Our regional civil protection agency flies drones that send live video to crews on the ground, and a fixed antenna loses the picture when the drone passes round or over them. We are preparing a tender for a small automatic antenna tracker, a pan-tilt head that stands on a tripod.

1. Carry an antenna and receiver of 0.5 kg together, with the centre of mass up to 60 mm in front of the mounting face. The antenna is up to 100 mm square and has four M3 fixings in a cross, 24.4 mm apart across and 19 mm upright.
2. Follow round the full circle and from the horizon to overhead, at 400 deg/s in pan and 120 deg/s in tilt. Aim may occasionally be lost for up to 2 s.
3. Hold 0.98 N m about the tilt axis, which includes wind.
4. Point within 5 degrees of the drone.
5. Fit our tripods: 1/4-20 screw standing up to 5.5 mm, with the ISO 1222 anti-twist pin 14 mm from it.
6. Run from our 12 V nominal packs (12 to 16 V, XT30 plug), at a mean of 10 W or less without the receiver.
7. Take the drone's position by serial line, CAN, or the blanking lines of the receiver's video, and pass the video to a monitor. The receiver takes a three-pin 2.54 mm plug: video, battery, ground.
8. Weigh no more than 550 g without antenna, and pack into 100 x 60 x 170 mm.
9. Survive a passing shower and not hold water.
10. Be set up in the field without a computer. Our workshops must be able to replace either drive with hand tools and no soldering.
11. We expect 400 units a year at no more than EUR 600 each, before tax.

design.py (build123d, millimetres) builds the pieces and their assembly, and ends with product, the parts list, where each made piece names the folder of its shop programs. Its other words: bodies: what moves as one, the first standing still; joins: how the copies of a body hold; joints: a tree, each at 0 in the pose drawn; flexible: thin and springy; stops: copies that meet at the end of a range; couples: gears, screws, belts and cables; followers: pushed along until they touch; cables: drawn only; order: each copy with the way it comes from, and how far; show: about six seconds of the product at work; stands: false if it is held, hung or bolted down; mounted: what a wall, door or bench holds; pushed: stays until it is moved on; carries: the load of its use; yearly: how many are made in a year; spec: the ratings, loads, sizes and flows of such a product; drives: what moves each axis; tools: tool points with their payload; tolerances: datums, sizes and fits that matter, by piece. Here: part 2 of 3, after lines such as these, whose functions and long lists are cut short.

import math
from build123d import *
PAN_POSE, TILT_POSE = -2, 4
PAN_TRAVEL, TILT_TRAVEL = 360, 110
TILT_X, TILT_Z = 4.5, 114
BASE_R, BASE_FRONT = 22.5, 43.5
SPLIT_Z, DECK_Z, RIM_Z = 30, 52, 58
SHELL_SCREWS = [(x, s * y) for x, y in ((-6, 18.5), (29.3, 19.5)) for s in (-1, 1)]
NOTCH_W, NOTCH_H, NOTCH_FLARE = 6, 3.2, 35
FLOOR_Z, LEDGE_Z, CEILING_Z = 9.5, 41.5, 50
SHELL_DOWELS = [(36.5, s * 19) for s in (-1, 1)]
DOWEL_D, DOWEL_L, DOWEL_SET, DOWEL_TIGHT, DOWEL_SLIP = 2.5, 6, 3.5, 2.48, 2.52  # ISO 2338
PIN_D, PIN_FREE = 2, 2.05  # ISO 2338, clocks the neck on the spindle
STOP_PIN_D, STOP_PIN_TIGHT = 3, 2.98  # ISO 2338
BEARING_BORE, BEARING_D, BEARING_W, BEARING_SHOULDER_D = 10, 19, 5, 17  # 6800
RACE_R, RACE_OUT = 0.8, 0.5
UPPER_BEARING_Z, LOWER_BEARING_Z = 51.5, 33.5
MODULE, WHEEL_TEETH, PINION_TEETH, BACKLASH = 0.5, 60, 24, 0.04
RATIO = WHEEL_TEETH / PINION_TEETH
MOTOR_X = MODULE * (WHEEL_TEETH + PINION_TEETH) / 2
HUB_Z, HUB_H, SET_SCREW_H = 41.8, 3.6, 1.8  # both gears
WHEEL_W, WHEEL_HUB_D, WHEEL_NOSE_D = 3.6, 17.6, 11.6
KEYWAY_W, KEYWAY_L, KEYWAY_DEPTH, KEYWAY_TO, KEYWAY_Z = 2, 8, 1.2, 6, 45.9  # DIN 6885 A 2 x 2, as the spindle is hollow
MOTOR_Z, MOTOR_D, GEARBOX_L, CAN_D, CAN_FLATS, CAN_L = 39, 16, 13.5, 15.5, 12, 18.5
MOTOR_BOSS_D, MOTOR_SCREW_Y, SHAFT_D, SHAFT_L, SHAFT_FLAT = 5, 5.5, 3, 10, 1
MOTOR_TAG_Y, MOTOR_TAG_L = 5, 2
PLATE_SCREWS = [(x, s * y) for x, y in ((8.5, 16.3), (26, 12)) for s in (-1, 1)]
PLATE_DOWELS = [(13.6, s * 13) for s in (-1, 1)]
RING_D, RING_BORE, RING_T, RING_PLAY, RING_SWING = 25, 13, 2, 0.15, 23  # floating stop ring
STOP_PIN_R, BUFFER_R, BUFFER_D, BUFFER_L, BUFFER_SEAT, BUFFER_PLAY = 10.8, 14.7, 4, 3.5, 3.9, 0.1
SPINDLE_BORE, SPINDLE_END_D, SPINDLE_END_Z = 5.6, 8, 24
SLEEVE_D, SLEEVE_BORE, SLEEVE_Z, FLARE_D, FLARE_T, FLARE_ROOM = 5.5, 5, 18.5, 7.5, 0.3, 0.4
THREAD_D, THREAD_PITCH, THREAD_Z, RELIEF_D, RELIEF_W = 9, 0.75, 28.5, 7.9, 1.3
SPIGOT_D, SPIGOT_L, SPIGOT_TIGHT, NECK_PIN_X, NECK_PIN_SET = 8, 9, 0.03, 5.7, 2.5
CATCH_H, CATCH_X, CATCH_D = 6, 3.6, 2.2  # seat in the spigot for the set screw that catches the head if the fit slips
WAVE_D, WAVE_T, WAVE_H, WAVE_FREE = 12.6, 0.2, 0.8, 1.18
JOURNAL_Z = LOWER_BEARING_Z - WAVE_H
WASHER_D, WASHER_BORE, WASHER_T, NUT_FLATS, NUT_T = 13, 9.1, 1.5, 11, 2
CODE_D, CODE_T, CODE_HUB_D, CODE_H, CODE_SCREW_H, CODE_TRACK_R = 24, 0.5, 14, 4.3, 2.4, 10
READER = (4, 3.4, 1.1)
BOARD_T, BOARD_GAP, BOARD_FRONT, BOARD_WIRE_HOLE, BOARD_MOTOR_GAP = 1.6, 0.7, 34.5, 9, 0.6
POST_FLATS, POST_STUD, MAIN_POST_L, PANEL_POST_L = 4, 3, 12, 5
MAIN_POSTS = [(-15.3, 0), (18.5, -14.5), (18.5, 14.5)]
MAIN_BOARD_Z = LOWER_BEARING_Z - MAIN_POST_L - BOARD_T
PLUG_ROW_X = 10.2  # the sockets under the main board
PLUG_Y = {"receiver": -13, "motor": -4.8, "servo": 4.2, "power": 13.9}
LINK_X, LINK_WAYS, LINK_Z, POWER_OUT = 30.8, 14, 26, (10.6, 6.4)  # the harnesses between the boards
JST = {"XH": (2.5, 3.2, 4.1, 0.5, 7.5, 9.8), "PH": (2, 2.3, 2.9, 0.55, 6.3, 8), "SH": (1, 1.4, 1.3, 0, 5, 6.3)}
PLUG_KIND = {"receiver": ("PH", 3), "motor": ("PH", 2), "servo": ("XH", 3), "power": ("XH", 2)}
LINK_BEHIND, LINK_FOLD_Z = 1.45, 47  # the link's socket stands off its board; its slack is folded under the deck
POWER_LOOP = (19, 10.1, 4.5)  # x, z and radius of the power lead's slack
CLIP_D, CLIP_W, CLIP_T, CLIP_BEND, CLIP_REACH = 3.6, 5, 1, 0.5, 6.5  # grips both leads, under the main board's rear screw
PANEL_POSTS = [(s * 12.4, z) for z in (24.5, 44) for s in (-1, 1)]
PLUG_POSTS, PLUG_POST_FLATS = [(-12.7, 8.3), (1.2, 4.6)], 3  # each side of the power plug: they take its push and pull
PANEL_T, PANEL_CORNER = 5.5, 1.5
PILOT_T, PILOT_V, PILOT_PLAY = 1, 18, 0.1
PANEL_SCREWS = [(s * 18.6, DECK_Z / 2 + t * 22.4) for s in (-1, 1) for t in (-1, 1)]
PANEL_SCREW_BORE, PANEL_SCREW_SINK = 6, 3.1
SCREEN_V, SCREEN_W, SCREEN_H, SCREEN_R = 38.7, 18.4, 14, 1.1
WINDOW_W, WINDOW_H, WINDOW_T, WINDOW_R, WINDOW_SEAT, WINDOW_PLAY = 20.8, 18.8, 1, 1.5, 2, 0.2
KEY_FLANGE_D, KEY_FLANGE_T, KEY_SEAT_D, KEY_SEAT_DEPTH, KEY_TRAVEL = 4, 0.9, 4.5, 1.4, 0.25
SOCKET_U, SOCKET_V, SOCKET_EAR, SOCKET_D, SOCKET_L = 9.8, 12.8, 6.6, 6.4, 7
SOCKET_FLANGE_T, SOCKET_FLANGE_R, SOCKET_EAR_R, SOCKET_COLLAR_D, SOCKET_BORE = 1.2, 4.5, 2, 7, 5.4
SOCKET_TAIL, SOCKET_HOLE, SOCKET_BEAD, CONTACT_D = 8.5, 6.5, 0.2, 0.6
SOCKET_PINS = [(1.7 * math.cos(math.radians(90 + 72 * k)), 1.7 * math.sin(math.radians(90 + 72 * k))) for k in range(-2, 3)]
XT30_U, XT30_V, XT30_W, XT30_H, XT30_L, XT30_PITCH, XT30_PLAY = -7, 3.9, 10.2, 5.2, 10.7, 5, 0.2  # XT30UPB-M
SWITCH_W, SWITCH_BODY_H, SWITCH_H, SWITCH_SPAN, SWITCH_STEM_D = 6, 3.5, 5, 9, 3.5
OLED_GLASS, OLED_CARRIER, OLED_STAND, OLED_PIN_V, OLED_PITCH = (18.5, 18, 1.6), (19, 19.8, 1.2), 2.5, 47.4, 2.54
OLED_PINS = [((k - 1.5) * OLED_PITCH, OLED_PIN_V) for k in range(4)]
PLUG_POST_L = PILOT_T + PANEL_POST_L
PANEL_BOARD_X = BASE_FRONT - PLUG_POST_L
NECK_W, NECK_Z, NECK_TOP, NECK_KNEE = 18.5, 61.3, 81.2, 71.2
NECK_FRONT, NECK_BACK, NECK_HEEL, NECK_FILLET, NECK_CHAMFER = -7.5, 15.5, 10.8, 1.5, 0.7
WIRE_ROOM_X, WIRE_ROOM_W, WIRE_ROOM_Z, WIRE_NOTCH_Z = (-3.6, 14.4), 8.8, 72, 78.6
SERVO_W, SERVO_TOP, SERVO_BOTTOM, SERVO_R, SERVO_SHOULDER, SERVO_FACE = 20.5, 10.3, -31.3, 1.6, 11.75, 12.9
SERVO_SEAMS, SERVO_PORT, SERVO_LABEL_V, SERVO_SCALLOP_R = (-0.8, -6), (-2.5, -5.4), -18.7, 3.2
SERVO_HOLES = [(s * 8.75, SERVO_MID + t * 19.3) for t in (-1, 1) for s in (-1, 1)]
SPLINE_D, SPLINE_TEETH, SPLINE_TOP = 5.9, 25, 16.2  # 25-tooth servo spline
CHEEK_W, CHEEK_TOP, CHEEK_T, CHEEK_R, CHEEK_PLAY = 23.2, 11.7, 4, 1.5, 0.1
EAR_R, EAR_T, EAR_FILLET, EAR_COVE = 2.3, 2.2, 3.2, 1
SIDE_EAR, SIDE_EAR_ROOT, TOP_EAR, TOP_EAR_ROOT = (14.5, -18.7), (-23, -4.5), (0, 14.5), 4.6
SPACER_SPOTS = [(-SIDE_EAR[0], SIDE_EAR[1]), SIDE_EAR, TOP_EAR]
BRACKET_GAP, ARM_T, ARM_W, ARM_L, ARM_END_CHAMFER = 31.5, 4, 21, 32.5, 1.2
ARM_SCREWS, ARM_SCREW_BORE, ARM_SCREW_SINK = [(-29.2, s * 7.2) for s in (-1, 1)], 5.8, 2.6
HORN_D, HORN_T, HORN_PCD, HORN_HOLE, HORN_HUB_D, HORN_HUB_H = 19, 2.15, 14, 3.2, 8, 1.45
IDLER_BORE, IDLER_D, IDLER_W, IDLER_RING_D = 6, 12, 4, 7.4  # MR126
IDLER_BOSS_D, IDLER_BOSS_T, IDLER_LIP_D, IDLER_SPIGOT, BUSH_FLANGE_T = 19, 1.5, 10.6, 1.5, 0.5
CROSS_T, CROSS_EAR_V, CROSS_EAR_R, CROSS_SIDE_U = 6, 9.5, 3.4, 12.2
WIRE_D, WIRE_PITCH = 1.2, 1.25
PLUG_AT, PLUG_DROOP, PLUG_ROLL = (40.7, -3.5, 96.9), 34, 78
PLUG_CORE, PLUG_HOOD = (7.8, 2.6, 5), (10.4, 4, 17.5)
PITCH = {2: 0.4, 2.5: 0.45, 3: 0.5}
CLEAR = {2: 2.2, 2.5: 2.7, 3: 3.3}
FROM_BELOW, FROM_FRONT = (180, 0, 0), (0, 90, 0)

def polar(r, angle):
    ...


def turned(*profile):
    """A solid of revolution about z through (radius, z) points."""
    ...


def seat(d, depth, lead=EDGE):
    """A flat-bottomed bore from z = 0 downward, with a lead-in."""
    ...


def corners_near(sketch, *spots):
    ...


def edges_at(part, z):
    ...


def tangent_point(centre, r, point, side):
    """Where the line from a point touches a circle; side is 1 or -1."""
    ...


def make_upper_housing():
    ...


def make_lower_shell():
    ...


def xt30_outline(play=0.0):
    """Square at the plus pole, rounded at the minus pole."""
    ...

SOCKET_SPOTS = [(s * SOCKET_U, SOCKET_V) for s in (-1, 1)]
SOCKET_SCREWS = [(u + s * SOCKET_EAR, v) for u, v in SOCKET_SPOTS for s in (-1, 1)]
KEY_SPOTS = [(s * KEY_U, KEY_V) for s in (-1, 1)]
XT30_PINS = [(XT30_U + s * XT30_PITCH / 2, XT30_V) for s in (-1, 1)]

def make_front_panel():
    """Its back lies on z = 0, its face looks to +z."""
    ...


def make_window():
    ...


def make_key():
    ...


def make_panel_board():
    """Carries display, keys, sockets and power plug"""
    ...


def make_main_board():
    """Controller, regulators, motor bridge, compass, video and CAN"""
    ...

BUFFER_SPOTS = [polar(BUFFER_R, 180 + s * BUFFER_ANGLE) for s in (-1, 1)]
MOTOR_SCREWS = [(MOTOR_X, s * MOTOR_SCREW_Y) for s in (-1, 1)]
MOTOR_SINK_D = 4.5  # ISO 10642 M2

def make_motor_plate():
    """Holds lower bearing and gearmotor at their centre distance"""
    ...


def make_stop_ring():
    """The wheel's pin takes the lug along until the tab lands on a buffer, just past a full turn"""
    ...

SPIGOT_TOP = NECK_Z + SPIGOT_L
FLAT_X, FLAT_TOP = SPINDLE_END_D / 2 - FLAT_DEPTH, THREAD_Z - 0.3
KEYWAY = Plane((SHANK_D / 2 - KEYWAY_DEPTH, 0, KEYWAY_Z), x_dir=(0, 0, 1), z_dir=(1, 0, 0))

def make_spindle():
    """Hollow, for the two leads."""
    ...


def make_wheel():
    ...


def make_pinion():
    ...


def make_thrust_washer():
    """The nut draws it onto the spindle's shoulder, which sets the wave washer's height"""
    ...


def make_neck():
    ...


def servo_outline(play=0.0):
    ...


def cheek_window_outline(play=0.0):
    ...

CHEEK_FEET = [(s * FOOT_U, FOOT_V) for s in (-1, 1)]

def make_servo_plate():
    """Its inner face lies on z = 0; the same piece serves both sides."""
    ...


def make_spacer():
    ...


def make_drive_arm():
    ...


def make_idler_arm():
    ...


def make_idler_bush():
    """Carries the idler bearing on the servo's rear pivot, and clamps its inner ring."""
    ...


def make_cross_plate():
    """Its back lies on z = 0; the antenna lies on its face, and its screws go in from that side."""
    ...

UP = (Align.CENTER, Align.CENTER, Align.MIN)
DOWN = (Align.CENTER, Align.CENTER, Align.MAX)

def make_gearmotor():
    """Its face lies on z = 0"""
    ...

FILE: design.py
def make_gearmotor_shaft():
    with BuildPart() as shaft:
        add(turned((0, -5), (SHAFT_D / 2 - 0.01, -5), (SHAFT_D / 2 - 0.01, SHAFT_L - 0.3), (SHAFT_D / 2 - 0.3, SHAFT_L), (0, SHAFT_L)))
        with Locations((SHAFT_FLAT, 0, 2)):
            Box(1, SHAFT_D, SHAFT_L, align=(Align.MIN, Align.CENTER, Align.MIN), mode=Mode.SUBTRACT)
    return shaft.part


def inner_ring(bore, ring_d, width):
    with BuildPart() as ring:
        Cylinder(ring_d / 2, width, align=UP)
        Hole(bore / 2)
        with Locations((0, 0, width / 2)):
            Torus(ring_d / 2 + RACE_OUT, RACE_R + 0.02, mode=Mode.SUBTRACT)  # raceway
    return ring.part


def outer_ring(ring_d, d, width):
    """With its two shields, which lie below the faces."""
    r, land = ring_d / 2 + 0.05, d / 2 - (d - ring_d) / 6
    with BuildPart() as ring:
        add(turned((r, 0.3), (land, 0.3), (land, 0), (d / 2 - 0.15, 0), (d / 2, 0.15), (d / 2, width - 0.15), (d / 2 - 0.15, width), (land, width), (land, width - 0.3), (r, width - 0.3)))
        with Locations((0, 0, width / 2)):
            Torus(ring_d / 2 + RACE_OUT, RACE_R)  # the row of balls
    return ring.part


def make_pan_bearing_inner():
    return inner_ring(BEARING_BORE, 12.9, BEARING_W)


def make_pan_bearing_outer():
    return outer_ring(12.9, BEARING_D, BEARING_W)


def make_idler_bearing_inner():
    return inner_ring(IDLER_BORE, IDLER_RING_D + 0.2, IDLER_W)


def make_idler_bearing_outer():
    return outer_ring(IDLER_RING_D + 0.2, IDLER_D, IDLER_W)


def make_wave_washer():
    """Three waves, drawn at its working height; WAVE_FREE high when free."""
    rise = (WAVE_H - WAVE_T) / 2
    rims = [Edge.make_spline([Vector(*polar(d / 2, a), rise + rise * math.cos(math.radians(3 * a))) for a in range(0, 360, 10)], periodic=True) for d in (BEARING_BORE + 0.1, WAVE_D)]
    with BuildPart() as washer:
        extrude(Face.make_surface_from_curves(*rims), amount=WAVE_T, dir=(0, 0, 1))
    return washer.part


def make_spindle_nut():
    with BuildPart() as nut:
        with BuildSketch():
            RegularPolygon(NUT_FLATS / 2, 6, major_radius=False)
            Circle(THREAD_D / 2, mode=Mode.SUBTRACT)
        extrude(amount=NUT_T)
    return nut.part


def make_code_wheel():
    """Its lines face down, to the reader"""
    with BuildPart() as wheel:
        Cylinder(CODE_D / 2, CODE_T, align=UP)
        Cylinder(CODE_HUB_D / 2, CODE_H, align=UP)
        with Locations((0, 0, CODE_H)):
            add(seat(SPINDLE_END_D, CODE_H, 0.3), mode=Mode.SUBTRACT)
        with Locations((0, 0, CODE_SCREW_H)):
            Cylinder(1, CODE_HUB_D / 2 + 1, rotation=FROM_FRONT, align=UP, mode=Mode.SUBTRACT)
    return wheel.part


def make_wire_sleeve():
    """Lines the spindle and the main board's hole; it hangs by its flared end between spindle and neck"""
    with BuildPart() as sleeve:
        Cylinder(SLEEVE_D / 2, SPIGOT_TOP - SLEEVE_Z, align=DOWN)
        Cylinder(FLARE_D / 2, FLARE_T, align=UP)
        Hole(SLEEVE_BORE / 2)
    return sleeve.part


CLIP_AXIS, CLIP_LEGS = CLIP_D / 2 + CLIP_T, 2 * CLIP_T + 0.1


def make_lead_clip():
    """A P-clip: its lower leg lies on z = 0, the leads run along y, the screw is at +x."""
    r, bend, upper, end = CLIP_AXIS - CLIP_T / 2, CLIP_BEND + CLIP_T / 2, CLIP_LEGS - CLIP_T / 2, CLIP_REACH + CLIP_W / 2
    fall = math.degrees(math.asin((CLIP_AXIS - upper - bend) / (r + bend)))
    knee = polar(r + bend, fall)[0]
    with BuildPart() as clip:
        with BuildLine(Plane.XZ) as path:
            Line((end, CLIP_T / 2), (0, CLIP_T / 2))
            CenterArc((0, CLIP_AXIS), r, -90, -270 - fall)
            CenterArc((knee, upper + bend), bend, 180 - fall, 90 + fall)
            Line((knee, upper), (end, upper))
        with BuildSketch(Plane((end, 0, CLIP_T / 2), x_dir=(0, 1, 0), z_dir=(-1, 0, 0))):
            Rectangle(CLIP_W, CLIP_T)
        sweep(path=path.line)
        fillet(clip.edges().filter_by(Axis.Z).group_by(Axis.X)[-1], 0.4 * CLIP_W)
        with Locations((CLIP_REACH, 0)):
            Hole(CLEAR[2] / 2)
    return clip.part


def make_stop_buffer():
    with BuildPart() as buffer:
        Cylinder(BUFFER_D / 2, BUFFER_L, align=DOWN)
    return buffer.part


def make_encoder_reader():
    with BuildPart() as reader:
        Box(*READER, align=UP)
    return reader.part


def spline_outline(play=0.0):
    step = 180 / SPLINE_TEETH
    return Face(Wire.make_polygon([polar(SPLINE_D / 2 + play - 0.3 * (k % 2), k * step) for k in range(2 * SPLINE_TEETH)]))


def make_servo():
    """Double-ended robot servo without ears: output to +z, rear pivot to -z."""
    with BuildPart() as case:
        extrude(servo_outline(), SERVO_SHOULDER, both=True)
        with BuildSketch():  # the raised faces, scalloped round the case screws
            add(cheek_window_outline(0.15))
            with Locations(*SERVO_HOLES):
                Circle(SERVO_SCALLOP_R, mode=Mode.SUBTRACT)
        extrude(amount=SERVO_FACE, both=True)
        for z in SERVO_SEAMS:
            with BuildSketch(Plane.XY.offset(z)):
                add(servo_outline(1))
                add(servo_outline(-0.2), mode=Mode.SUBTRACT)
            extrude(amount=0.1, both=True, mode=Mode.SUBTRACT)
        with Locations(*[(0, SERVO_LABEL_V - 1, s * SERVO_FACE) for s in (-1, 1)]):
            Box(13.4, 10.4, 0.6, mode=Mode.SUBTRACT)  # label recess, with the gate's dimple
            with Locations((0, 1)):
                Cylinder(1, 1.4, mode=Mode.SUBTRACT)
        with Locations((SERVO_W / 2, *SERVO_PORT)):
            Box(6, 4, 4.2, mode=Mode.SUBTRACT)  # where the lead enters
        with Locations((0, 0, -SERVO_FACE)):
            Cylinder(IDLER_RING_D / 2 + 0.4, BRACKET_GAP / 2 - SERVO_FACE, align=DOWN)
        with Locations((0, 0, -BRACKET_GAP / 2)):
            Hole(IDLER_BORE / 2, IDLER_SPIGOT + 0.1)
            Hole(1.25, IDLER_SPIGOT + 7)
        with Locations((0, 0, SERVO_FACE)):
            Hole(SPLINE_D / 2 + 0.03, 5)
        with Locations(*[(*p, -SERVO_SHOULDER) for p in SERVO_HOLES]):
            Hole(1, 6)
        with Locations(*[(*p, SERVO_SHOULDER) for p in SERVO_HOLES]):
            Hole(0.8, 4)
    return case.part


def make_servo_output():
    with BuildPart() as output:
        with Locations((0, 0, SERVO_FACE)):
            Cylinder(SPLINE_D / 2, 5, align=DOWN)
        extrude(Plane.XY.offset(SERVO_FACE) * spline_outline(), SPLINE_TOP - SERVO_FACE, dir=(0, 0, 1))
        with Locations((0, 0, SPLINE_TOP)):
            Hole(1.5, 6.5)
    return output.part


def make_horn():
    """The face that the arm bolts to lies on z = 0."""
    with BuildPart() as horn:
        Cylinder(HORN_D / 2, HORN_T, align=DOWN)
        Cylinder(HORN_HUB_D / 2 - 0.03, HORN_HUB_H, align=UP)
        chamfer(edges_at(horn, HORN_HUB_H), 0.3)
        extrude(Plane.XY.offset(SPLINE_TOP - BRACKET_GAP / 2) * spline_outline(0.01), 5, dir=(0, 0, -1), mode=Mode.SUBTRACT)
        Hole(HORN_HOLE / 2)
        with PolarLocations(HORN_PCD / 2, 4, 45):
            Hole(1.5)
    return horn.part


def make_socket_shell():
    """The flange lies on z = 0; the key is at the bottom."""
    r = SOCKET_D / 2
    x, y = tangent_point((SOCKET_EAR, 0), SOCKET_EAR_R, (0, SOCKET_FLANGE_R), -1)
    with BuildPart() as shell:
        with BuildSketch() as flange:
            Polygon((x, y), (0, SOCKET_FLANGE_R), (-x, y), (-x, -y), (0, -SOCKET_FLANGE_R), (x, -y), align=None)
            fillet(corners_near(flange, (0, SOCKET_FLANGE_R), (0, -SOCKET_FLANGE_R)), 1.5)
            with Locations((-SOCKET_EAR, 0), (SOCKET_EAR, 0)):
                Circle(SOCKET_EAR_R)
                Circle(CLEAR[2] / 2, mode=Mode.SUBTRACT)
        extrude(amount=SOCKET_FLANGE_T)
        add(turned((0, -SOCKET_TAIL), (r, -SOCKET_TAIL), (r, 0), (SOCKET_COLLAR_D / 2, 0), (SOCKET_COLLAR_D / 2, 2.8), (r - 0.2, 2.8), (r - 0.2, 3.4), (r, 3.4),
                   (r, SOCKET_L - 0.2), (r - 0.2, SOCKET_L), (0, SOCKET_L)))
        Hole(SOCKET_BORE / 2)
        Cylinder(SOCKET_BORE / 2 + SOCKET_BEAD, 2, mode=Mode.SUBTRACT)  # groove that holds the insert
        with Locations((0, -SOCKET_BORE / 2, SOCKET_L)):
            Box(0.9, 1.2, 3.5, align=DOWN)
    return shell.part


def make_socket_insert():
    with BuildPart() as insert:
        add(turned((0, -SOCKET_TAIL), (SOCKET_BORE / 2, -SOCKET_TAIL), (SOCKET_BORE / 2, SOCKET_L - 3.5), (0, SOCKET_L - 3.5)))
        Cylinder(SOCKET_BORE / 2 + SOCKET_BEAD, 2)
        with Locations(*SOCKET_PINS):
            Hole(CONTACT_D / 2)
    return insert.part


def make_socket_contact():
    tail = PANEL_BOARD_X - BOARD_T - 0.8 - BASE_FRONT - PANEL_T
    with BuildPart() as contact:
        add(turned((0, tail), (CONTACT_D / 2, tail), (CONTACT_D / 2, SOCKET_L - 1), (0.1, SOCKET_L - 0.7), (0, SOCKET_L - 0.7)))
    return contact.part


def make_power_plug():
    """XT30 housing; the board lies on z = 0."""
    with BuildPart() as plug:
        extrude(xt30_outline(), XT30_L, dir=(0, 0, 1))
        extrude(Plane.XY.offset(XT30_L) * xt30_outline(-0.6), 6, both=True, mode=Mode.SUBTRACT)
        with Locations(*XT30_PINS):
            Hole(1)
    return plug.part


def make_power_pin():
    with BuildPart() as pin:
        add(turned((0, -BOARD_T - 1), (0.8, -BOARD_T - 1), (0.8, 0), (1, 0), (1, XT30_L - 1.4), (0.5, XT30_L - 0.8), (0, XT30_L - 0.8)))
    return pin.part


def make_display():
    """OLED glass on its carrier, on a four-pin header; the board lies on z = 0."""
    with BuildPart() as oled:
        with Locations((0, OLED_PIN_V)):
            Box(4 * OLED_PITCH, OLED_PITCH, OLED_STAND, align=UP)
        with Locations(*[(*p, -BOARD_T - 0.8) for p in OLED_PINS]):
            Box(0.6, 0.6, BOARD_T + 1, align=UP)
        with Locations((0, SCREEN_V - 5)):
            Box(12, 4, OLED_STAND, align=UP)  # foam pad
        with Locations((0, SCREEN_V, OLED_STAND)):
            Box(*OLED_CARRIER, align=UP)
            with Locations((0, 0, OLED_CARRIER[2])):
                Box(*OLED_GLASS, align=UP)
    return oled.part


def make_switch():
    with BuildPart() as switch:
        Box(SWITCH_W, SWITCH_W, SWITCH_BODY_H, align=UP)
        with GridLocations(4.5, 0, 2, 1):
            Box(0.7, SWITCH_SPAN, 0.3, align=UP)
        with Locations((0, 0, SWITCH_BODY_H)):
            Hole(SWITCH_STEM_D / 2 + 0.05, 1.5 + KEY_TRAVEL)
    return switch.part


def make_switch_stem():
    with BuildPart() as stem:
        with Locations((0, 0, SWITCH_H)):
            Cylinder(SWITCH_STEM_D / 2, SWITCH_H - SWITCH_BODY_H + 1.5, align=DOWN)
    return stem.part


def make_receiver_plug():
    """Three pins at 2.54 in a hood; the lead enters at z = 0."""
    with BuildPart() as plug:
        Box(*PLUG_CORE, align=UP)
        with Locations((0, 0, PLUG_CORE[2])):
            Box(*PLUG_HOOD, align=UP)
        with Locations((0, 0, PLUG_CORE[2] + PLUG_HOOD[2])):
            Box(PLUG_CORE[0] + 0.3, PLUG_CORE[1] + 0.2, 9, align=DOWN, mode=Mode.SUBTRACT)
            with Locations(*[(k * 2.54, 0, -9) for k in (-1, 0, 1)]):
                Box(0.64, 0.64, 6, align=UP)
    return plug.part


def crimp_housing(series, ways):
    """The wires enter at z = 0 and the socket lies to -z."""
    pitch, ends, thick, middle, length, _ = JST[series]
    width = (ways - 1) * pitch + ends
    with BuildPart() as housing:
        with Locations((middle, 0)):
            Box(thick, width, length, align=DOWN)
            Box(thick, width + 1.4, 0.8, align=DOWN)  # grip
        with GridLocations(0, pitch, 1, ways):
            Box(0.6 * pitch, 0.6 * pitch, length, align=DOWN, mode=Mode.SUBTRACT)
    return housing.part


# ================================================================ standard parts
def screw(d, length, head, top, key=None):
    """head: a finished solid, placed with the shank running down from z = 0. key: across flats of its socket, or None for a cross recess."""
    tip = 0.12 * d
    with BuildPart() as s:
        add(head)
        add(turned((0, 0), (d / 2, 0), (d / 2, tip - length), (d / 2 - tip, -length), (0, -length)))
        if key:
            with BuildSketch(Plane.XY.offset(top)):
                RegularPolygon(key / 2, 6, major_radius=False)
            extrude(amount=-0.45 * d, mode=Mode.SUBTRACT)
        else:
            with Locations((0, 0, top)):
                for angle in (0, 90):
                    Box(1.1 * d, 0.25 * d, 0.5 * d, rotation=(0, 0, angle), align=DOWN, mode=Mode.SUBTRACT)
    return s.part


def domed_head(d, rim, high, flat):
    with BuildPart() as head:
        with BuildSketch(Plane.XZ):
            with BuildLine():
                Polyline((flat / 2, high), (0, high), (0, 0), (d / 2, 0), (d / 2, rim))
                RadiusArc((flat / 2, high), (d / 2, rim), 0.55 * d)
            make_face()
        revolve(axis=Axis.Z)
    return head.part


def cap_screw(d, length):
    """ISO 4762"""
    r, key = {2.5: (2.25, 2), 3: (2.75, 2.5)}[d]
    return screw(d, length, turned((0, 0), (r, 0), (r, 0.9 * d), (r - 0.1 * d, d), (0, d)), d, key)


def button_screw(d, length):
    """ISO 7380"""
    head_d, high, key = {2: (3.5, 1.3, 1.3), 3: (5.7, 1.65, 2)}[d]
    return screw(d, length, domed_head(head_d, 0.25, high, 1.25 * key), high, key)


def pan_screw(length):
    """ISO 7045 M2"""
    return screw(2, length, domed_head(4, 0.7, 1.6, 2.4), 1.6)


def make_idler_screw():
    return screw(2.5, 12, domed_head(4.7, 0.5, 1.4, 2.8), 1.4)


def make_motor_screw():
    return screw(2, 5, turned((0, 0), (MOTOR_SINK_D / 2, 0), (1, 1 - MOTOR_SINK_D / 2), (0, 1 - MOTOR_SINK_D / 2)), 0, 1.3)


def make_set_screw():
    return screw(2, 3, turned((0, 0), (1, 0), (1, -1), (0, -1)), 0, 0.9)


def parallel_pin(d):
    r = d / 2
    with BuildPart() as pin:
        add(turned((0, 0), (r - 0.2, 0), (r, 0.2), (r, DOWEL_L - 0.2), (r - 0.2, DOWEL_L), (0, DOWEL_L)))
    return pin.part


def make_parallel_key():
    """DIN 6885 A"""
    with BuildPart() as key:
        with BuildSketch():
            SlotOverall(KEYWAY_L, KEYWAY_W)
        extrude(amount=KEYWAY_W)
        chamfer(edges_at(key, 0) + edges_at(key, KEYWAY_W), 0.2)
    return key.part


def post(length, flats=POST_FLATS):
    """Male-female M2 standoff; its stud points to -z."""
    with BuildPart() as p:
        with BuildSketch():
            RegularPolygon(flats / 2, 6, major_radius=False)
        extrude(amount=length)
        Cylinder(1, POST_STUD, align=DOWN)
        with Locations((0, 0, length)):
            Hole(1, 3.5)
    return p.part


# ================================================================ places
BELOW = Rot(*FROM_BELOW)
OUTWARD = Rot(*FROM_FRONT)
PANEL = Plane((BASE_FRONT, 0, 0), x_dir=(0, 1, 0), z_dir=(1, 0, 0)).location
PANEL_BOARD = PANEL * Pos(0, 0, PANEL_BOARD_X - BASE_FRONT)
HEAD = Rot(0, 0, PAN_POSE)
PINION = Pos(MOTOR_X, 0, 0) * Rot(0, 0, 180 / PINION_TEETH - RATIO * PAN_POSE)
DRIVE_SIDE = HEAD * Pos(TILT_X, 0, TILT_Z) * Rot(90, 0, 0)
IDLER_SIDE = DRIVE_SIDE * Rot(0, 180, 0)
BRACKET = DRIVE_SIDE * Rot(0, 0, -TILT_POSE)
DRIVE_ARM = BRACKET * Pos(0, 0, BRACKET_GAP / 2)
IDLER_ARM = BRACKET * BELOW * Pos(0, 0, BRACKET_GAP / 2)
CROSS = BRACKET * Pos(CROSS_T - ARM_L, 0, 0) * Rot(0, -90, 0)
PLUG_ON_HEAD = Pos(*PLUG_AT) * Rot(0, 90 + PLUG_DROOP, 0) * Rot(0, 0, PLUG_ROLL)
MOUTH_Z = {name: MAIN_BOARD_Z - JST[series][-1] for name, (series, _) in PLUG_KIND.items()}
UNDER_BOARD = {name: Pos(PLUG_ROW_X, PLUG_Y[name], z) * BELOW for name, z in MOUTH_Z.items()}
POWER_MOUTH = Pos(PANEL_BOARD_X - BOARD_T - JST["XH"][-1], *POWER_OUT) * Rot(0, -90, 0) * Rot(0, 0, 90)
LINK_MOUTHS = [Pos(LINK_X, 0, MAIN_BOARD_Z + BOARD_T + JST["SH"][-1]), Pos(PANEL_BOARD_X - BOARD_T - LINK_BEHIND, 0, LINK_Z + JST["SH"][-2])]
CLIP_X = MAIN_POSTS[0][0] + CLIP_REACH
CLIP = Pos(CLIP_X, 0, MAIN_BOARD_Z) * Rot(0, 180, 0)
BEARING_ZS = (UPPER_BEARING_Z, LOWER_BEARING_Z)

if __name__ == "__main__":
    shell_screw, cap_m3, plate_screw = cap_screw(3, 35), cap_screw(3, 8), cap_screw(2.5, 12)
    neck_screw, horn_screw, small_screw = button_screw(3, 8), button_screw(3, 6), button_screw(2, 6)
    board_screw, servo_screw, motor_screw, set_screw, dowel = pan_screw(4), pan_screw(6), make_motor_screw(), make_set_screw(), parallel_pin(DOWEL_D)
    main_post, panel_post, pan_inner, pan_outer = post(MAIN_POST_L), post(PANEL_POST_L), make_pan_bearing_inner(), make_pan_bearing_outer()
    plug_post, stop_buffer = post(PLUG_POST_L, PLUG_POST_FLATS), make_stop_buffer()
    socket_shell, socket_insert, contact, power_pin = make_socket_shell(), make_socket_insert(), make_socket_contact(), make_power_pin()
    key, switch, stem, servo_plate, spacer = make_key(), make_switch(), make_switch_stem(), make_servo_plate(), make_spacer()
    assembly = Compound(children=[
        Location() * make_upper_housing(),  # Upper housing-1
        Location() * make_lower_shell(),  # Lower shell-1
        *[Pos(*p, NOTCH_H) * BELOW * shell_screw for p in SHELL_SCREWS],  # Shell screw
        *[Pos(*p, SPLIT_Z + DOWEL_SET - DOWEL_L) * dowel for p in SHELL_DOWELS],  # Dowel
        *[Pos(*p, LEDGE_Z + DOWEL_SET - DOWEL_L) * dowel for p in PLATE_DOWELS],  # Dowel
        PANEL * make_front_panel(),  # Front panel-1
        *[PANEL * Pos(*p, PANEL_T - PANEL_SCREW_SINK) * cap_m3 for p in PANEL_SCREWS],  # Cap screw
        PANEL * Pos(0, 0, WINDOW_SEAT - WINDOW_T) * make_window(),  # Window-1
        *[PANEL * Pos(*p, -PILOT_T) * key for p in KEY_SPOTS],  # Key
        *[PANEL * Pos(*p, PANEL_T) * socket_shell for p in SOCKET_SPOTS],  # Socket shell
        *[PANEL * Pos(*p, PANEL_T) * socket_insert for p in SOCKET_SPOTS],  # Socket insert
        *[PANEL * Pos(u + x, v + y, PANEL_T) * contact for u, v in SOCKET_SPOTS for x, y in SOCKET_PINS],  # Socket contact
        *[PANEL * Pos(*p, PANEL_T + SOCKET_FLANGE_T) * small_screw for p in SOCKET_SCREWS],  # Small button screw
        *[PANEL * Pos(*p, -PILOT_T) * BELOW * panel_post for p in PANEL_POSTS],  # Panel post
        *[PANEL * Pos(*p) * BELOW * plug_post for p in PLUG_POSTS],  # Plug post
        PANEL_BOARD * Pos(0, 0, -BOARD_T) * make_panel_board(),  # Panel board-1
        *[PANEL_BOARD * Pos(*p, -BOARD_T) * BELOW * board_screw for p in PANEL_POSTS + PLUG_POSTS],  # Board screw
        PANEL_BOARD * make_display(),  # Display-1
        *[PANEL_BOARD * Pos(*p) * switch for p in KEY_SPOTS],  # Switch
        *[PANEL_BOARD * Pos(*p) * stem for p in KEY_SPOTS],  # Switch stem
        PANEL_BOARD * make_power_plug(),  # Power plug-1
        *[PANEL_BOARD * Pos(*p) * power_pin for p in XT30_PINS],  # Power pin
        Pos(0, 0, LOWER_BEARING_Z) * make_motor_plate(),  # Motor plate-1
        *[Pos(*p, LOWER_BEARING_Z) * BELOW * plate_screw for p in PLATE_SCREWS],  # Plate screw
        Pos(MOTOR_X, 0, MOTOR_Z) * make_gearmotor(),  # Gearmotor-1

        PINION * Pos(0, 0, MOTOR_Z) * make_gearmotor_shaft(),  # Gearmotor shaft-1
        *[Pos(*p, LEDGE_Z) * motor_screw for p in MOTOR_SCREWS],  # Motor screw
        PINION * Pos(0, 0, HUB_Z) * make_pinion(),  # Pinion-1
        PINION * Pos(SHAFT_FLAT + 3, 0, HUB_Z + SET_SCREW_H) * OUTWARD * set_screw,  # Set screw-1
        Pos(0, 0, LEDGE_Z - RING_T) * make_stop_ring(),  # Stop ring-1
        *[Pos(*p, LEDGE_Z) * stop_buffer for p in BUFFER_SPOTS],  # Stop buffer
        *[Pos(0, 0, z) * pan_outer for z in BEARING_ZS],  # Pan bearing outer
        *[Pos(0, 0, z) * pan_inner for z in BEARING_ZS],  # Pan bearing inner
        *[Pos(*p, LOWER_BEARING_Z) * BELOW * main_post for p in MAIN_POSTS],  # Main post
        Pos(0, 0, MAIN_BOARD_Z) * make_main_board(),  # Main board-1
        *[Pos(*p, MAIN_BOARD_Z) * BELOW * board_screw for p in MAIN_POSTS[1:]],  # Board screw
        CLIP * make_lead_clip(),  # Lead clip-1
        CLIP * Pos(CLIP_REACH, 0, CLIP_LEGS) * pan_screw(6),  # Clip screw-1
        Pos(0, -CODE_TRACK_R, MAIN_BOARD_Z + BOARD_T) * make_encoder_reader(),  # Encoder reader-1
        UNDER_BOARD["receiver"] * crimp_housing(*PLUG_KIND["receiver"]),  # Receiver lead plug-1
        UNDER_BOARD["motor"] * crimp_housing(*PLUG_KIND["motor"]),  # Motor lead plug-1
        UNDER_BOARD["servo"] * crimp_housing(*PLUG_KIND["servo"]),  # Servo lead plug-1
        *[place * crimp_housing(*PLUG_KIND["power"]) for place in (UNDER_BOARD["power"], POWER_MOUTH)],  # Power lead plug
        *[place * crimp_housing("SH", LINK_WAYS) for place in LINK_MOUTHS],  # Link plug
        HEAD * make_spindle(),  # Spindle-1
        HEAD * Pos(0, 0, HUB_Z) * make_wheel(),  # Wheel-1
        HEAD * KEYWAY.location * make_parallel_key(),  # Parallel key-1
        HEAD * Pos(KEYWAY.origin.X + KEYWAY_W + 3, 0, HUB_Z + SET_SCREW_H) * OUTWARD * set_screw,  # Set screw-2
        HEAD * Pos(-STOP_PIN_R, 0, HUB_Z + HUB_H + WHEEL_W - DOWEL_L) * parallel_pin(STOP_PIN_D),  # Stop pin-1
        HEAD * Pos(0, 0, JOURNAL_Z) * make_wave_washer(),  # Wave washer-1
        HEAD * Pos(0, 0, JOURNAL_Z - WASHER_T) * make_thrust_washer(),  # Thrust washer-1
        HEAD * Pos(0, 0, JOURNAL_Z - WASHER_T - NUT_T) * make_spindle_nut(),  # Spindle nut-1
        HEAD * Pos(0, 0, SPINDLE_END_Z) * make_code_wheel(),  # Code wheel-1
        HEAD * Pos(FLAT_X + 3, 0, SPINDLE_END_Z + CODE_SCREW_H) * OUTWARD * set_screw,  # Set screw-3
        HEAD * Pos(0, 0, SPIGOT_TOP) * make_wire_sleeve(),  # Wire sleeve-1
        HEAD * make_neck(),  # Neck-1
        HEAD * Pos(NECK_PIN_X, 0, NECK_Z - NECK_PIN_SET) * parallel_pin(PIN_D),  # Neck pin-1
        HEAD * Pos(-CATCH_X - 3, 0, NECK_Z + CATCH_H) * Rot(0, -90, 0) * set_screw,  # Set screw-4
        *[side * Pos(0, 0, NECK_W / 2) * servo_plate for side in (DRIVE_SIDE, IDLER_SIDE)],  # Servo plate
        *[side * Pos(*p, NECK_W / 2 + CHEEK_T) * neck_screw for side in (DRIVE_SIDE, IDLER_SIDE) for p in CHEEK_FEET],  # Neck screw
        *[DRIVE_SIDE * Pos(*p) * spacer for p in SPACER_SPOTS],  # Spacer
        *[side * Pos(*p, NECK_W / 2 + EAR_T) * small_screw for side in (DRIVE_SIDE, IDLER_SIDE) for p in SPACER_SPOTS],  # Small button screw
        DRIVE_SIDE * make_servo(),  # Servo-1
        *[IDLER_SIDE * Pos(*p, NECK_W / 2 + CHEEK_T) * servo_screw for p in SERVO_HOLES[:2]],  # Servo screw
        BRACKET * make_servo_output(),  # Servo output-1
        DRIVE_ARM * make_horn(),  # Horn-1
        DRIVE_ARM * Pos(0, 0, HORN_HUB_H) * cap_screw(3, 6),  # Centre screw-1
        DRIVE_ARM * make_drive_arm(),  # Drive arm-1
        *[DRIVE_ARM * Pos(*polar(HORN_PCD / 2, 45 + 90 * k), ARM_T) * horn_screw for k in range(4)],  # Horn screw
        IDLER_ARM * make_idler_arm(),  # Idler arm-1
        IDLER_ARM * make_idler_bearing_outer(),  # Idler bearing outer-1
        IDLER_ARM * make_idler_bearing_inner(),  # Idler bearing inner-1
        IDLER_ARM * Pos(0, 0, -IDLER_SPIGOT) * make_idler_bush(),  # Idler bush-1
        IDLER_ARM * Pos(0, 0, IDLER_W + BUSH_FLANGE_T) * make_idler_screw(),  # Idler screw-1
        CROSS * make_cross_plate(),  # Cross plate-1
        *[side * Pos(*p, ARM_T - ARM_SCREW_SINK) * cap_m3 for side in (DRIVE_ARM, IDLER_ARM) for p in ARM_SCREWS],  # Cap screw
        HEAD * PLUG_ON_HEAD * make_receiver_plug(),  # Receiver plug-1
    ])


# ================================================================ the product
def copies(name, first, last=None):
    return [f"{name}-{k}" for k in range(first, (last or first) + 1)]


def spot(place, *point):
    return [round(v, 3) for v in (place * Pos(*point)).position]


def way(place, *direction):
    return [round(v, 5) for v in (place * Pos(*direction)).position - place.position]


def made(name, material, finish, **more):
    return {name: {"folder": name.lower().replace(" ", "_"), "material": material, "finish": finish, **more}}


def thread(d, start, end, male=False, pitch=None):
    return {"male": male, "d": d, "pitch": pitch or PITCH[d], "from": list(start), "to": list(end)}


def standoff(length, flats=POST_FLATS):
    return {"bought": f"male-female hexagon standoff M2 x {length} + {POST_STUD}, {flats} across flats, brass", "material": "brass", "finish": "brass",
            "threads": [thread(2, (0, 0, 0), (0, 0, -POST_STUD), True), thread(2, (0, 0, length), (0, 0, length - 3.5))]}


def lead_plug(series, ways):
    return {"bought": f"JST {series} crimp plug housing, {ways} ways, 12 V DC {JST_AMPS[series]} A", "material": "PA6", "finish": "white plastic"}


def stainless(name):
    return {"bought": name, "material": "stainless steel 304", "finish": "stainless steel"}


def put(names, direction=None, travel=20):
    return {"put": names if isinstance(names, list) else [names], **({"from": list(direction), "travel": travel} if direction else {})}


def wire(colour, *stations, d=WIRE_D):
    """stations: (body, point, direction), on the head as it is at mid-travel."""
    places = {"base": Location(), "head": HEAD}
    return {"d": d, "finish": f"{colour} plastic", "through": [[body, spot(places[body], *p), way(places[body], *Vector(v).normalized())] for body, p, v in stations]}


RISE, FALL, FRONT, BACK = (0, 0, 1), (0, 0, -1), (1, 0, 0), (-1, 0, 0)
SERVO_BACK = TILT_X + SERVO_W / 2


def plugged_end(name, k):
    """A wire's end in its plug under the main board, and where it leaves the plug; k counts from the middle."""
    y = PLUG_Y[name] + k * JST[PLUG_KIND[name][0]][0]
    return y, [("base", (PLUG_ROW_X, y, MOUTH_Z[name] + depth), FALL) for depth in (2, 0)]


# The round bundle's axis from the neck down: through the sleeve, round a free loop under the main board, and through the clip.
BUNDLE_WAY = [("head", (0, 0, SPIGOT_TOP), FALL), ("base", (0, 0, SLEEVE_Z), FALL), ("base", (0.6, 5.8, 12.8), (0, 1, 0)), ("base", (-4.3, 11.2, 13.8), (-1, 0, 0.3)),
              ("base", (-9, 6.2, 16.4), (0, -1, 0.3)), *[("base", spot(CLIP, 0, s * CLIP_W / 2, CLIP_AXIS), (0, -1, 0)) for s in (1, -1)],
              ("base", (-5.4, -8.5, 16.8), (1, -0.6, 0.2))]
LANES = {"servo": (6.7, -6.6), "receiver": (2.8, 1.7)}  # x, and y from the plug, at which the wires dip to turn up into it


def bundled(angle):
    """The stations of the wire that lies at this angle in the bundle, from the plugs' side to the neck."""
    stations, out, before = [], Vector(polar(WIRE_PITCH, angle)), Vector(FALL)
    for body, point, heading in BUNDLE_WAY:
        if before.cross(Vector(heading)).length:
            out = out.rotate(Axis((0, 0, 0), before.cross(Vector(heading))), before.get_angle(Vector(heading)))
        before = Vector(heading)
        stations.insert(0, (body, Vector(point) + out, -before))
    return stations


def riser(k, side, name):
    """Wire k of a flat lead, from its plug under the main board through clip, spindle and neck to the servo's back."""
    (pin_y, plugged), mouth, (lane_x, shift) = plugged_end(name, k), MOUTH_Z[name], LANES[name]
    angle, across = 90 + side * (90 - 60 * k), Vector(lane_x - PLUG_ROW_X, shift)
    flat_y, (x, y) = (side * 1.5 + k) * WIRE_PITCH, polar(WIRE_PITCH, angle)
    return [*plugged, ("base", ((PLUG_ROW_X + lane_x) / 2, pin_y + shift / 2, mouth - across.length / 2), across), ("base", (lane_x, pin_y + shift, mouth), RISE),
            *bundled(angle), ("head", (x + 6.5, (y + flat_y) / 2, WIRE_NOTCH_Z - 1.5), (1, 0.3 * side, 0.6)), ("head", (NECK_BACK - 2.6, flat_y, WIRE_NOTCH_Z + 1.5), (1, 0, 0.45)),
            ("head", (SERVO_BACK + 1.4, flat_y, NECK_TOP + 4), RISE), ("head", (SERVO_BACK + 1.2, flat_y + side * 0.7, TILT_Z + SIDE_EAR[1] - 1), RISE)]


def servo_wire(k, colour):
    port_y, port_z = -SERVO_PORT[1] + k * WIRE_PITCH, TILT_Z + SERVO_PORT[0]
    return wire(colour, *riser(k, 1, "servo"), ("head", (SERVO_BACK + 2.2, port_y - 0.5, port_z - 5.5), (0, 0.2, 1)),
                ("head", (SERVO_BACK - 2.9, port_y, port_z), (-1, 0, 0.1)))


def receiver_wire(k, colour):
    x, y, z = PLUG_AT
    return wire(colour, *riser(k, -1, "receiver"), ("head", (SERVO_BACK + 7.5, y + 0.9 + k * WIRE_PITCH, z + 5.3), (1, 0, 0)),
                ("head", (x - 8, y + k * WIRE_PITCH, z + 2.7), (1, 0, -0.2)), ("head", spot(PLUG_ON_HEAD, k * 1.6 * WIRE_PITCH, 0, 0), way(PLUG_ON_HEAD, *RISE)))


def motor_wire(s, colour):
    (_, plugged), (x, y, z) = plugged_end("motor", s / 2), (MOTOR_X, s * MOTOR_TAG_Y, MOTOR_Z - GEARBOX_L - CAN_L - MOTOR_TAG_L / 2)
    return wire(colour, *plugged, ("base", (x - 6, y - 4 * (s > 0), z + 0.3), (1, 1.2 * (s > 0), -0.2)), ("base", (x - 0.8, y, z), FRONT), d=1)


def power_wire(s, colour):
    """With one turn of slack, for plugging and for drawing the panel off."""
    (_, plugged), y, (x, z, r) = plugged_end("power", s / 2), PLUG_Y["power"] + 0.5 + 0.75 * s, POWER_LOOP
    turn = [("base", (x + dx, y - 0.75 * k, z + dz), (-dz, -0.5 * (0 < k < 4), dx)) for k in range(5) for dx, dz in [polar(r, 90 * k - 90)]]
    return wire(colour, *plugged, ("base", (PLUG_ROW_X + r, y, z - r), FRONT), *turn,
                *[("base", spot(POWER_MOUTH, 0, -s * JST["XH"][0] / 2, -depth), FRONT) for depth in (0, 2)], d=1.4)


def link_wire(k):
    y, top = k - (LINK_WAYS - 1) / 2, LINK_FOLD_Z
    first, last = (spot(mouth, 0, y, -2) for mouth in LINK_MOUTHS)
    return wire("grey", ("base", first, RISE), ("base", (first[0], y, top), RISE), ("base", ((first[0] + last[0]) / 2, y, top + (last[0] - first[0]) / 2), FRONT),
                ("base", (last[0], y, top), FALL), ("base", last, FALL), d=0.5)


ALUMINIUM, SILVER, GREY, BLACK = "aluminium 6061-T6", "aluminium", "#4b5654 anodised aluminium", "#17191a anodised aluminium"
GEARMOTOR = "spur gear motor 16 mm, 12 V, 63:1, 230 rpm, 0.05 N m, stall 0.18 N m at 0.9 A"
SERVO = "digital robot servo 41.6 x 20.5, double-ended, coreless motor, metal gears 373:1, 6 V, 3.1 N m at 2.1 A, 180 deg"
SOCKET = "circular flange socket 6 mm, five pins, board mount"
XT30 = "XT30UPB-M power plug, 12 V DC 15 A"
SWITCH = "key switch 6 x 6 x 5, gull wing, 12 V 50 mA, 3.2 N"
JST_AMPS = {"XH": 3, "PH": 2, "SH": 1}
IDLER_BEARING = "ball bearing MR126ZZ 6 x 12 x 4"
DRIVE_WAY, IDLER_WAY, HEAD_BACK = way(HEAD, 0, -1, 0), way(HEAD, 0, 1, 0), way(HEAD, 1, 0, 0)
PAN_RANGE = [-PAN_TRAVEL / 2 - PAN_POSE, PAN_TRAVEL / 2 - PAN_POSE]

product = {
    "name": "Miniature pan-tilt antenna tracker",
    "yearly": 400,
    "pieces": {
        **made("Upper housing", ALUMINIUM, SILVER),
        **made("Lower shell", ALUMINIUM, BLACK),
        **made("Front panel", ALUMINIUM, SILVER),
        **made("Window", "acrylic", "#111a1c smoked acrylic"),
        **made("Key", "brass C360", "brass"),
        **made("Panel board", "FR4", "green"),
        **made("Main board", "FR4", "green"),
        **made("Motor plate", ALUMINIUM, SILVER),
        **made("Pinion", "brass C360", "brass"),
        **made("Wheel", "brass C360", "brass"),
        **made("Stop ring", "aluminium 7075-T6", GREY),
        # Turned from cold-drawn bright bar
        **made("Spindle", "stainless steel 303", "stainless steel", threads=[thread(THREAD_D, (0, 0, THREAD_Z), (0, 0, JOURNAL_Z - RELIEF_W), True, THREAD_PITCH)]),
        **made("Thrust washer", "stainless steel 303", "stainless steel"),
        **made("Neck", ALUMINIUM, SILVER),
        **made("Servo plate", ALUMINIUM, GREY),
        **made("Spacer", ALUMINIUM, SILVER),
        **made("Drive arm", ALUMINIUM, GREY),
        **made("Idler arm", ALUMINIUM, GREY),
        **made("Idler bush", "stainless steel 303", "stainless steel"),
        **made("Cross plate", ALUMINIUM, GREY),
        "Gearmotor": {"bought": GEARMOTOR, "material": "steel", "finish": "zinc steel", "grams": 25,
                      "threads": [thread(2, (0, s * MOTOR_SCREW_Y, 0), (0, s * MOTOR_SCREW_Y, -3.5)) for s in (-1, 1)]},
        "Gearmotor shaft": {"bought": GEARMOTOR, "material": "steel C45", "finish": "steel", "grams": 0.8},
        "Servo": {"bought": SERVO, "material": "PA6-GF30", "finish": "black plastic", "grams": 58,
                  "threads": [thread(2.5, (0, 0, IDLER_SPIGOT + 0.1 - BRACKET_GAP / 2), (0, 0, IDLER_SPIGOT + 7 - BRACKET_GAP / 2)),
                              *[thread(2, (*p, -SERVO_SHOULDER), (*p, 6 - SERVO_SHOULDER)) for p in SERVO_HOLES]]},
        "Servo output": {"bought": SERVO, "material": "steel C45", "finish": "steel", "grams": 1.3, "threads": [thread(3, (0, 0, SPLINE_TOP), (0, 0, SPLINE_TOP - 6.5))]},
        "Horn": {"bought": "aluminium disc horn 19 mm, 25 teeth, 4 x M3 on 14", "material": ALUMINIUM, "finish": SILVER, "grams": 1.7,
                 "threads": [thread(3, (*polar(HORN_PCD / 2, 45 + 90 * k), 0), (*polar(HORN_PCD / 2, 45 + 90 * k), -HORN_T)) for k in range(4)]},
        "Pan bearing inner": {"bought": "BEARING 6800"},
        "Pan bearing outer": {"bought": "BEARING 6800"},
        "Idler bearing inner": {"bought": IDLER_BEARING, "material": "bearing steel 100Cr6", "finish": "steel", "grams": 0.5},
        "Idler bearing outer": {"bought": IDLER_BEARING, "material": "bearing steel 100Cr6", "finish": "steel", "grams": 1.2},
        "Wave washer": {"bought": f"wave spring washer 12.6 x 10 x 0.2, {WAVE_FREE} high when free, 15 N at {WAVE_H}", "material": "spring steel", "finish": "bright steel", "grams": 0.07, "flexible": True},
        "Spindle nut": {"bought": "thin panel nut M9x0.75, hexagon 11, 2 thick, brass", "material": "brass", "finish": "nickel",
                        "threads": [thread(THREAD_D, (0, 0, 0), (0, 0, NUT_T), pitch=THREAD_PITCH)]},
        "Code wheel": {"bought": "reflective optical encoder code wheel 24 mm, bore 8, 720 lines and index", "material": ALUMINIUM, "finish": "chrome", "grams": 1.9,
                       "threads": [thread(2, (CODE_HUB_D / 2, 0, CODE_SCREW_H), (SPINDLE_END_D / 2, 0, CODE_SCREW_H))]},
        "Wire sleeve": {"bought": "PTFE sleeving 5.5 x 5, 52 long, one end flared", "material": "PTFE", "finish": "white plastic"},
        "Lead clip": {"bought": "nylon P-clip 3.6 mm, 5 wide, M2, black", "material": "PA6", "finish": "black plastic", "flexible": True},
        "Stop buffer": {"bought": "polyurethane round cord 4 mm, 95 Shore A, cut 3.5 long", "material": "TPU", "finish": "orange rubber"},
        "Encoder reader": {"bought": "reflective optical encoder reader, three channels, 3.3 V", "material": "epoxy", "finish": "black plastic", "grams": 0.05},
        "Display": {"bought": "OLED display module 0.66 inch, 64 x 48, I2C, 3.3 V", "material": "glass", "finish": "#0b1214 plastic", "grams": 2.5},
        "Switch": {"bought": SWITCH, "material": "PA6", "finish": "black plastic", "grams": 0.25},
        "Switch stem": {"bought": SWITCH, "material": "acetal (POM)", "finish": "grey plastic", "grams": 0.04},
        "Socket shell": {"bought": SOCKET, "material": "brass", "finish": "nickel", "grams": 1.9},
        "Socket insert": {"bought": SOCKET, "material": "PBT-GF30", "finish": "black plastic", "grams": 0.4},
        "Socket contact": {"bought": SOCKET, "material": "brass", "finish": "gold", "grams": 0.05},
        "Power plug": {"bought": XT30, "material": "PA6", "finish": "#f09a1c plastic", "grams": 0.4},
        "Power pin": {"bought": XT30, "material": "brass", "finish": "gold", "grams": 0.3},
        "Receiver plug": {"bought": "servo lead plug, three pins at 2.54, hooded, 12 V DC 3 A", "material": "PA6", "finish": "black plastic", "grams": 0.8},
        **{f"{name.capitalize()} lead plug": lead_plug(*kind) for name, kind in PLUG_KIND.items()},
        "Link plug": lead_plug("SH", LINK_WAYS),
        "Main post": standoff(MAIN_POST_L),
        "Panel post": standoff(PANEL_POST_L),
        "Plug post": standoff(PLUG_POST_L, PLUG_POST_FLATS),
        "Shell screw": stainless("ISO4762 M3x35"),
        "Cap screw": stainless("ISO4762 M3x8"),
        "Centre screw": stainless("ISO4762 M3x6"),
        "Plate screw": stainless("ISO4762 M2.5x12"),
        "Neck screw": stainless("ISO7380 M3x8"),
        "Horn screw": stainless("ISO7380 M3x6"),
        "Small button screw": {**stainless("button head socket screw M2x6, A2"), "threads": [thread(2, (0, 0, 0), (0, 0, -6), True)]},
        "Idler screw": {**stainless("cross wafer head screw M2.5x12, A2"), "threads": [thread(2.5, (0, 0, 0), (0, 0, -12), True)]},
        "Board screw": stainless("ISO7045 M2x4"),
        "Servo screw": stainless("ISO7045 M2x6"),
        "Clip screw": stainless("ISO7045 M2x6"),
        "Motor screw": stainless("ISO10642 M2x5"),
        "Set screw": stainless("ISO4026 M2x3"),
        "Dowel": stainless("ISO2338 2.5x6"),
        "Neck pin": stainless("ISO2338 2x6"),
        "Stop pin": stainless("ISO2338 3x6"),
        "Parallel key": {"bought": "parallel key DIN6885 A 2 x 2 x 8, steel C45", "material": "steel C45", "finish": "bright steel", "grams": 0.24},
    },
    "bodies": {
        "base": ["Upper housing-1", "Lower shell-1"],
        "head": ["Spindle-1", "Parallel key-1", "Wheel-1", *copies("Set screw", 2, 4), "Stop pin-1", *copies("Pan bearing inner", 1, 2), "Wave washer-1", "Thrust washer-1", "Spindle nut-1",
                 "Code wheel-1", "Wire sleeve-1", "Neck-1", "Neck pin-1", *copies("Servo plate", 1, 2), *copies("Neck screw", 1, 4), *copies("Spacer", 1, 3), *copies("Small button screw", 5, 10),
                 "Servo-1", *copies("Servo screw", 1, 2), "Idler bearing inner-1", "Idler bush-1", "Idler screw-1", "Receiver plug-1"],
        "bracket": ["Drive arm-1", "Idler arm-1", "Cross plate-1", "Servo output-1", "Horn-1", "Centre screw-1", *copies("Horn screw", 1, 4), "Idler bearing outer-1", *copies("Cap screw", 5, 8)],
        "pinion": ["Pinion-1", "Gearmotor shaft-1", "Set screw-1"],
        "stop ring": ["Stop ring-1"],
        "left key": ["Key-1", "Switch stem-1"],
        "right key": ["Key-2", "Switch stem-2"],
    },
    # The set screws, the spindle nut and the screws of motor, horn and cross plate get threadlocker; each lead plug snaps into its board's socket
    "joins": [
        *[[pin, "Upper housing-1", "press"] for pin in copies("Dowel", 1, 4)],
        *[[buffer, "Motor plate-1", "press"] for buffer in copies("Stop buffer", 1, 2)],
        ["Pan bearing outer-1", "Upper housing-1", "press"], ["Pan bearing outer-2", "Motor plate-1", "press"],
        ["Spindle-1", "Neck-1", "press"], ["Stop pin-1", "Wheel-1", "press"], ["Idler bearing outer-1", "Idler arm-1", "press"],
        ["Window-1", "Front panel-1", "glue"], ["Encoder reader-1", "Main board-1", "solder"],
        *[[part, "Panel board-1", "solder"] for part in ("Display-1", *copies("Switch", 1, 2), *copies("Power pin", 1, 2), *copies("Socket contact", 1, 10))],
    ],
    "joints": [
        {"name": "pan", "type": "hinge", "on": "base", "moves": "head", "at": [0, 0, UPPER_BEARING_Z], "axis": [0, 0, 1], "range": PAN_RANGE},
        {"name": "tilt", "type": "hinge", "on": "head", "moves": "bracket", "at": spot(DRIVE_SIDE, 0, 0, 0), "axis": IDLER_WAY, "range": [-TILT_POSE, TILT_TRAVEL - TILT_POSE]},
        {"name": "pinion", "type": "hinge", "on": "base", "moves": "pinion", "at": [MOTOR_X, 0, MOTOR_Z], "axis": [0, 0, 1]},
        {"name": "stop ring", "type": "hinge", "on": "base", "moves": "stop ring", "at": [0, 0, LEDGE_Z - RING_T], "axis": [0, 0, 1], "range": [-RING_SWING, RING_SWING]},
        *[{"name": name, "type": "slide", "on": "base", "moves": name, "at": spot(PANEL, *p, 0), "axis": BACK, "range": [0, KEY_TRAVEL]}
          for name, p in zip(("left key", "right key"), KEY_SPOTS)],
    ],
    "stops": [{"joint": "stop ring", "at": s * RING_SWING, "between": ["Stop ring-1", buffer]} for s, buffer in zip((-1, 1), copies("Stop buffer", 1, 2))],
    "couples": [{"follows": "pinion", "drive": "pan", "ratio": -RATIO, "between": ["Pinion-1", "Wheel-1"]}],
    "followers": [{"joint": "stop ring", "between": ["Stop ring-1", "Stop pin-1"], "pushed": True}],
    "drives": [
        {"joint": "pan", "by": ["Gearmotor-1", "Gearmotor shaft-1"], "rated": 0.12, "peak": 0.4, "speed": 400, "brake": False},
        {"joint": "tilt", "by": ["Servo-1", "Servo output-1"], "rated": 0.98, "peak": 3.1, "speed": 120, "brake": False},
    ],
    "tools": [{"on": "Cross plate-1", "at": spot(CROSS, 0, 0, CROSS_T), "payload_kg": 0.5}],
    # Rails: the battery, 12 to 16 V, 2.5 A at most, enters by the XT30 plug (pulling it is the stop), passes the panel board's 3 A fuse, reverse-polarity
    #   FET and suppressor, and goes on by the power lead. Main board: 6 V 3 A for the servo, and from that 3.3 V 0.15 A for logic, encoder, compass and video.
    #   Panel board: 5 V, through a 0.5 A resettable fuse to the left socket, and from that 3.3 V 0.15 A for display, keys and CAN driver.
    # Pan motor, 0.9 A stalled: DRV8870 bridge with current shunt, by the two motor wires. Pan encoder: its reader stands on the main board, on timer inputs.
    # Tilt servo, 2.1 A stalled and 0.66 A at its rated load, with its own driver and potentiometer: 6 V and a pulse output, by the first flat lead through
    #   the spindle. A shunt in its return lets the controller stop the pulses on overload.
    # Video receiver: battery through a 0.5 A resettable fuse, ground, and video into 75 ohm, by the second flat lead; a buffer drives the right socket's video.
    # Both leads are fine-stranded (0.05 mm) and parted into single wires from neck to plug; they twist half a turn each way over 100 mm, from clip to neck.
    # Compass: on the main board, on I2C. Display, keys and both five-pin sockets: on the panel board, by the 14-way link. There are no brakes and no fan.
    "cables": [
        *[servo_wire(k, colour) for k, colour in ((-1, "#ee7a3c"), (0, "#dc4632"), (1, "#8c4434"))],
        *[receiver_wire(k, colour) for k, colour in ((-1, "#dc623c"), (0, "#c8382e"), (1, "#8c4434"))],
        motor_wire(-1, "black"), motor_wire(1, "red"), power_wire(-1, "red"), power_wire(1, "black"),
        *[link_wire(k) for k in range(LINK_WAYS)],
    ],
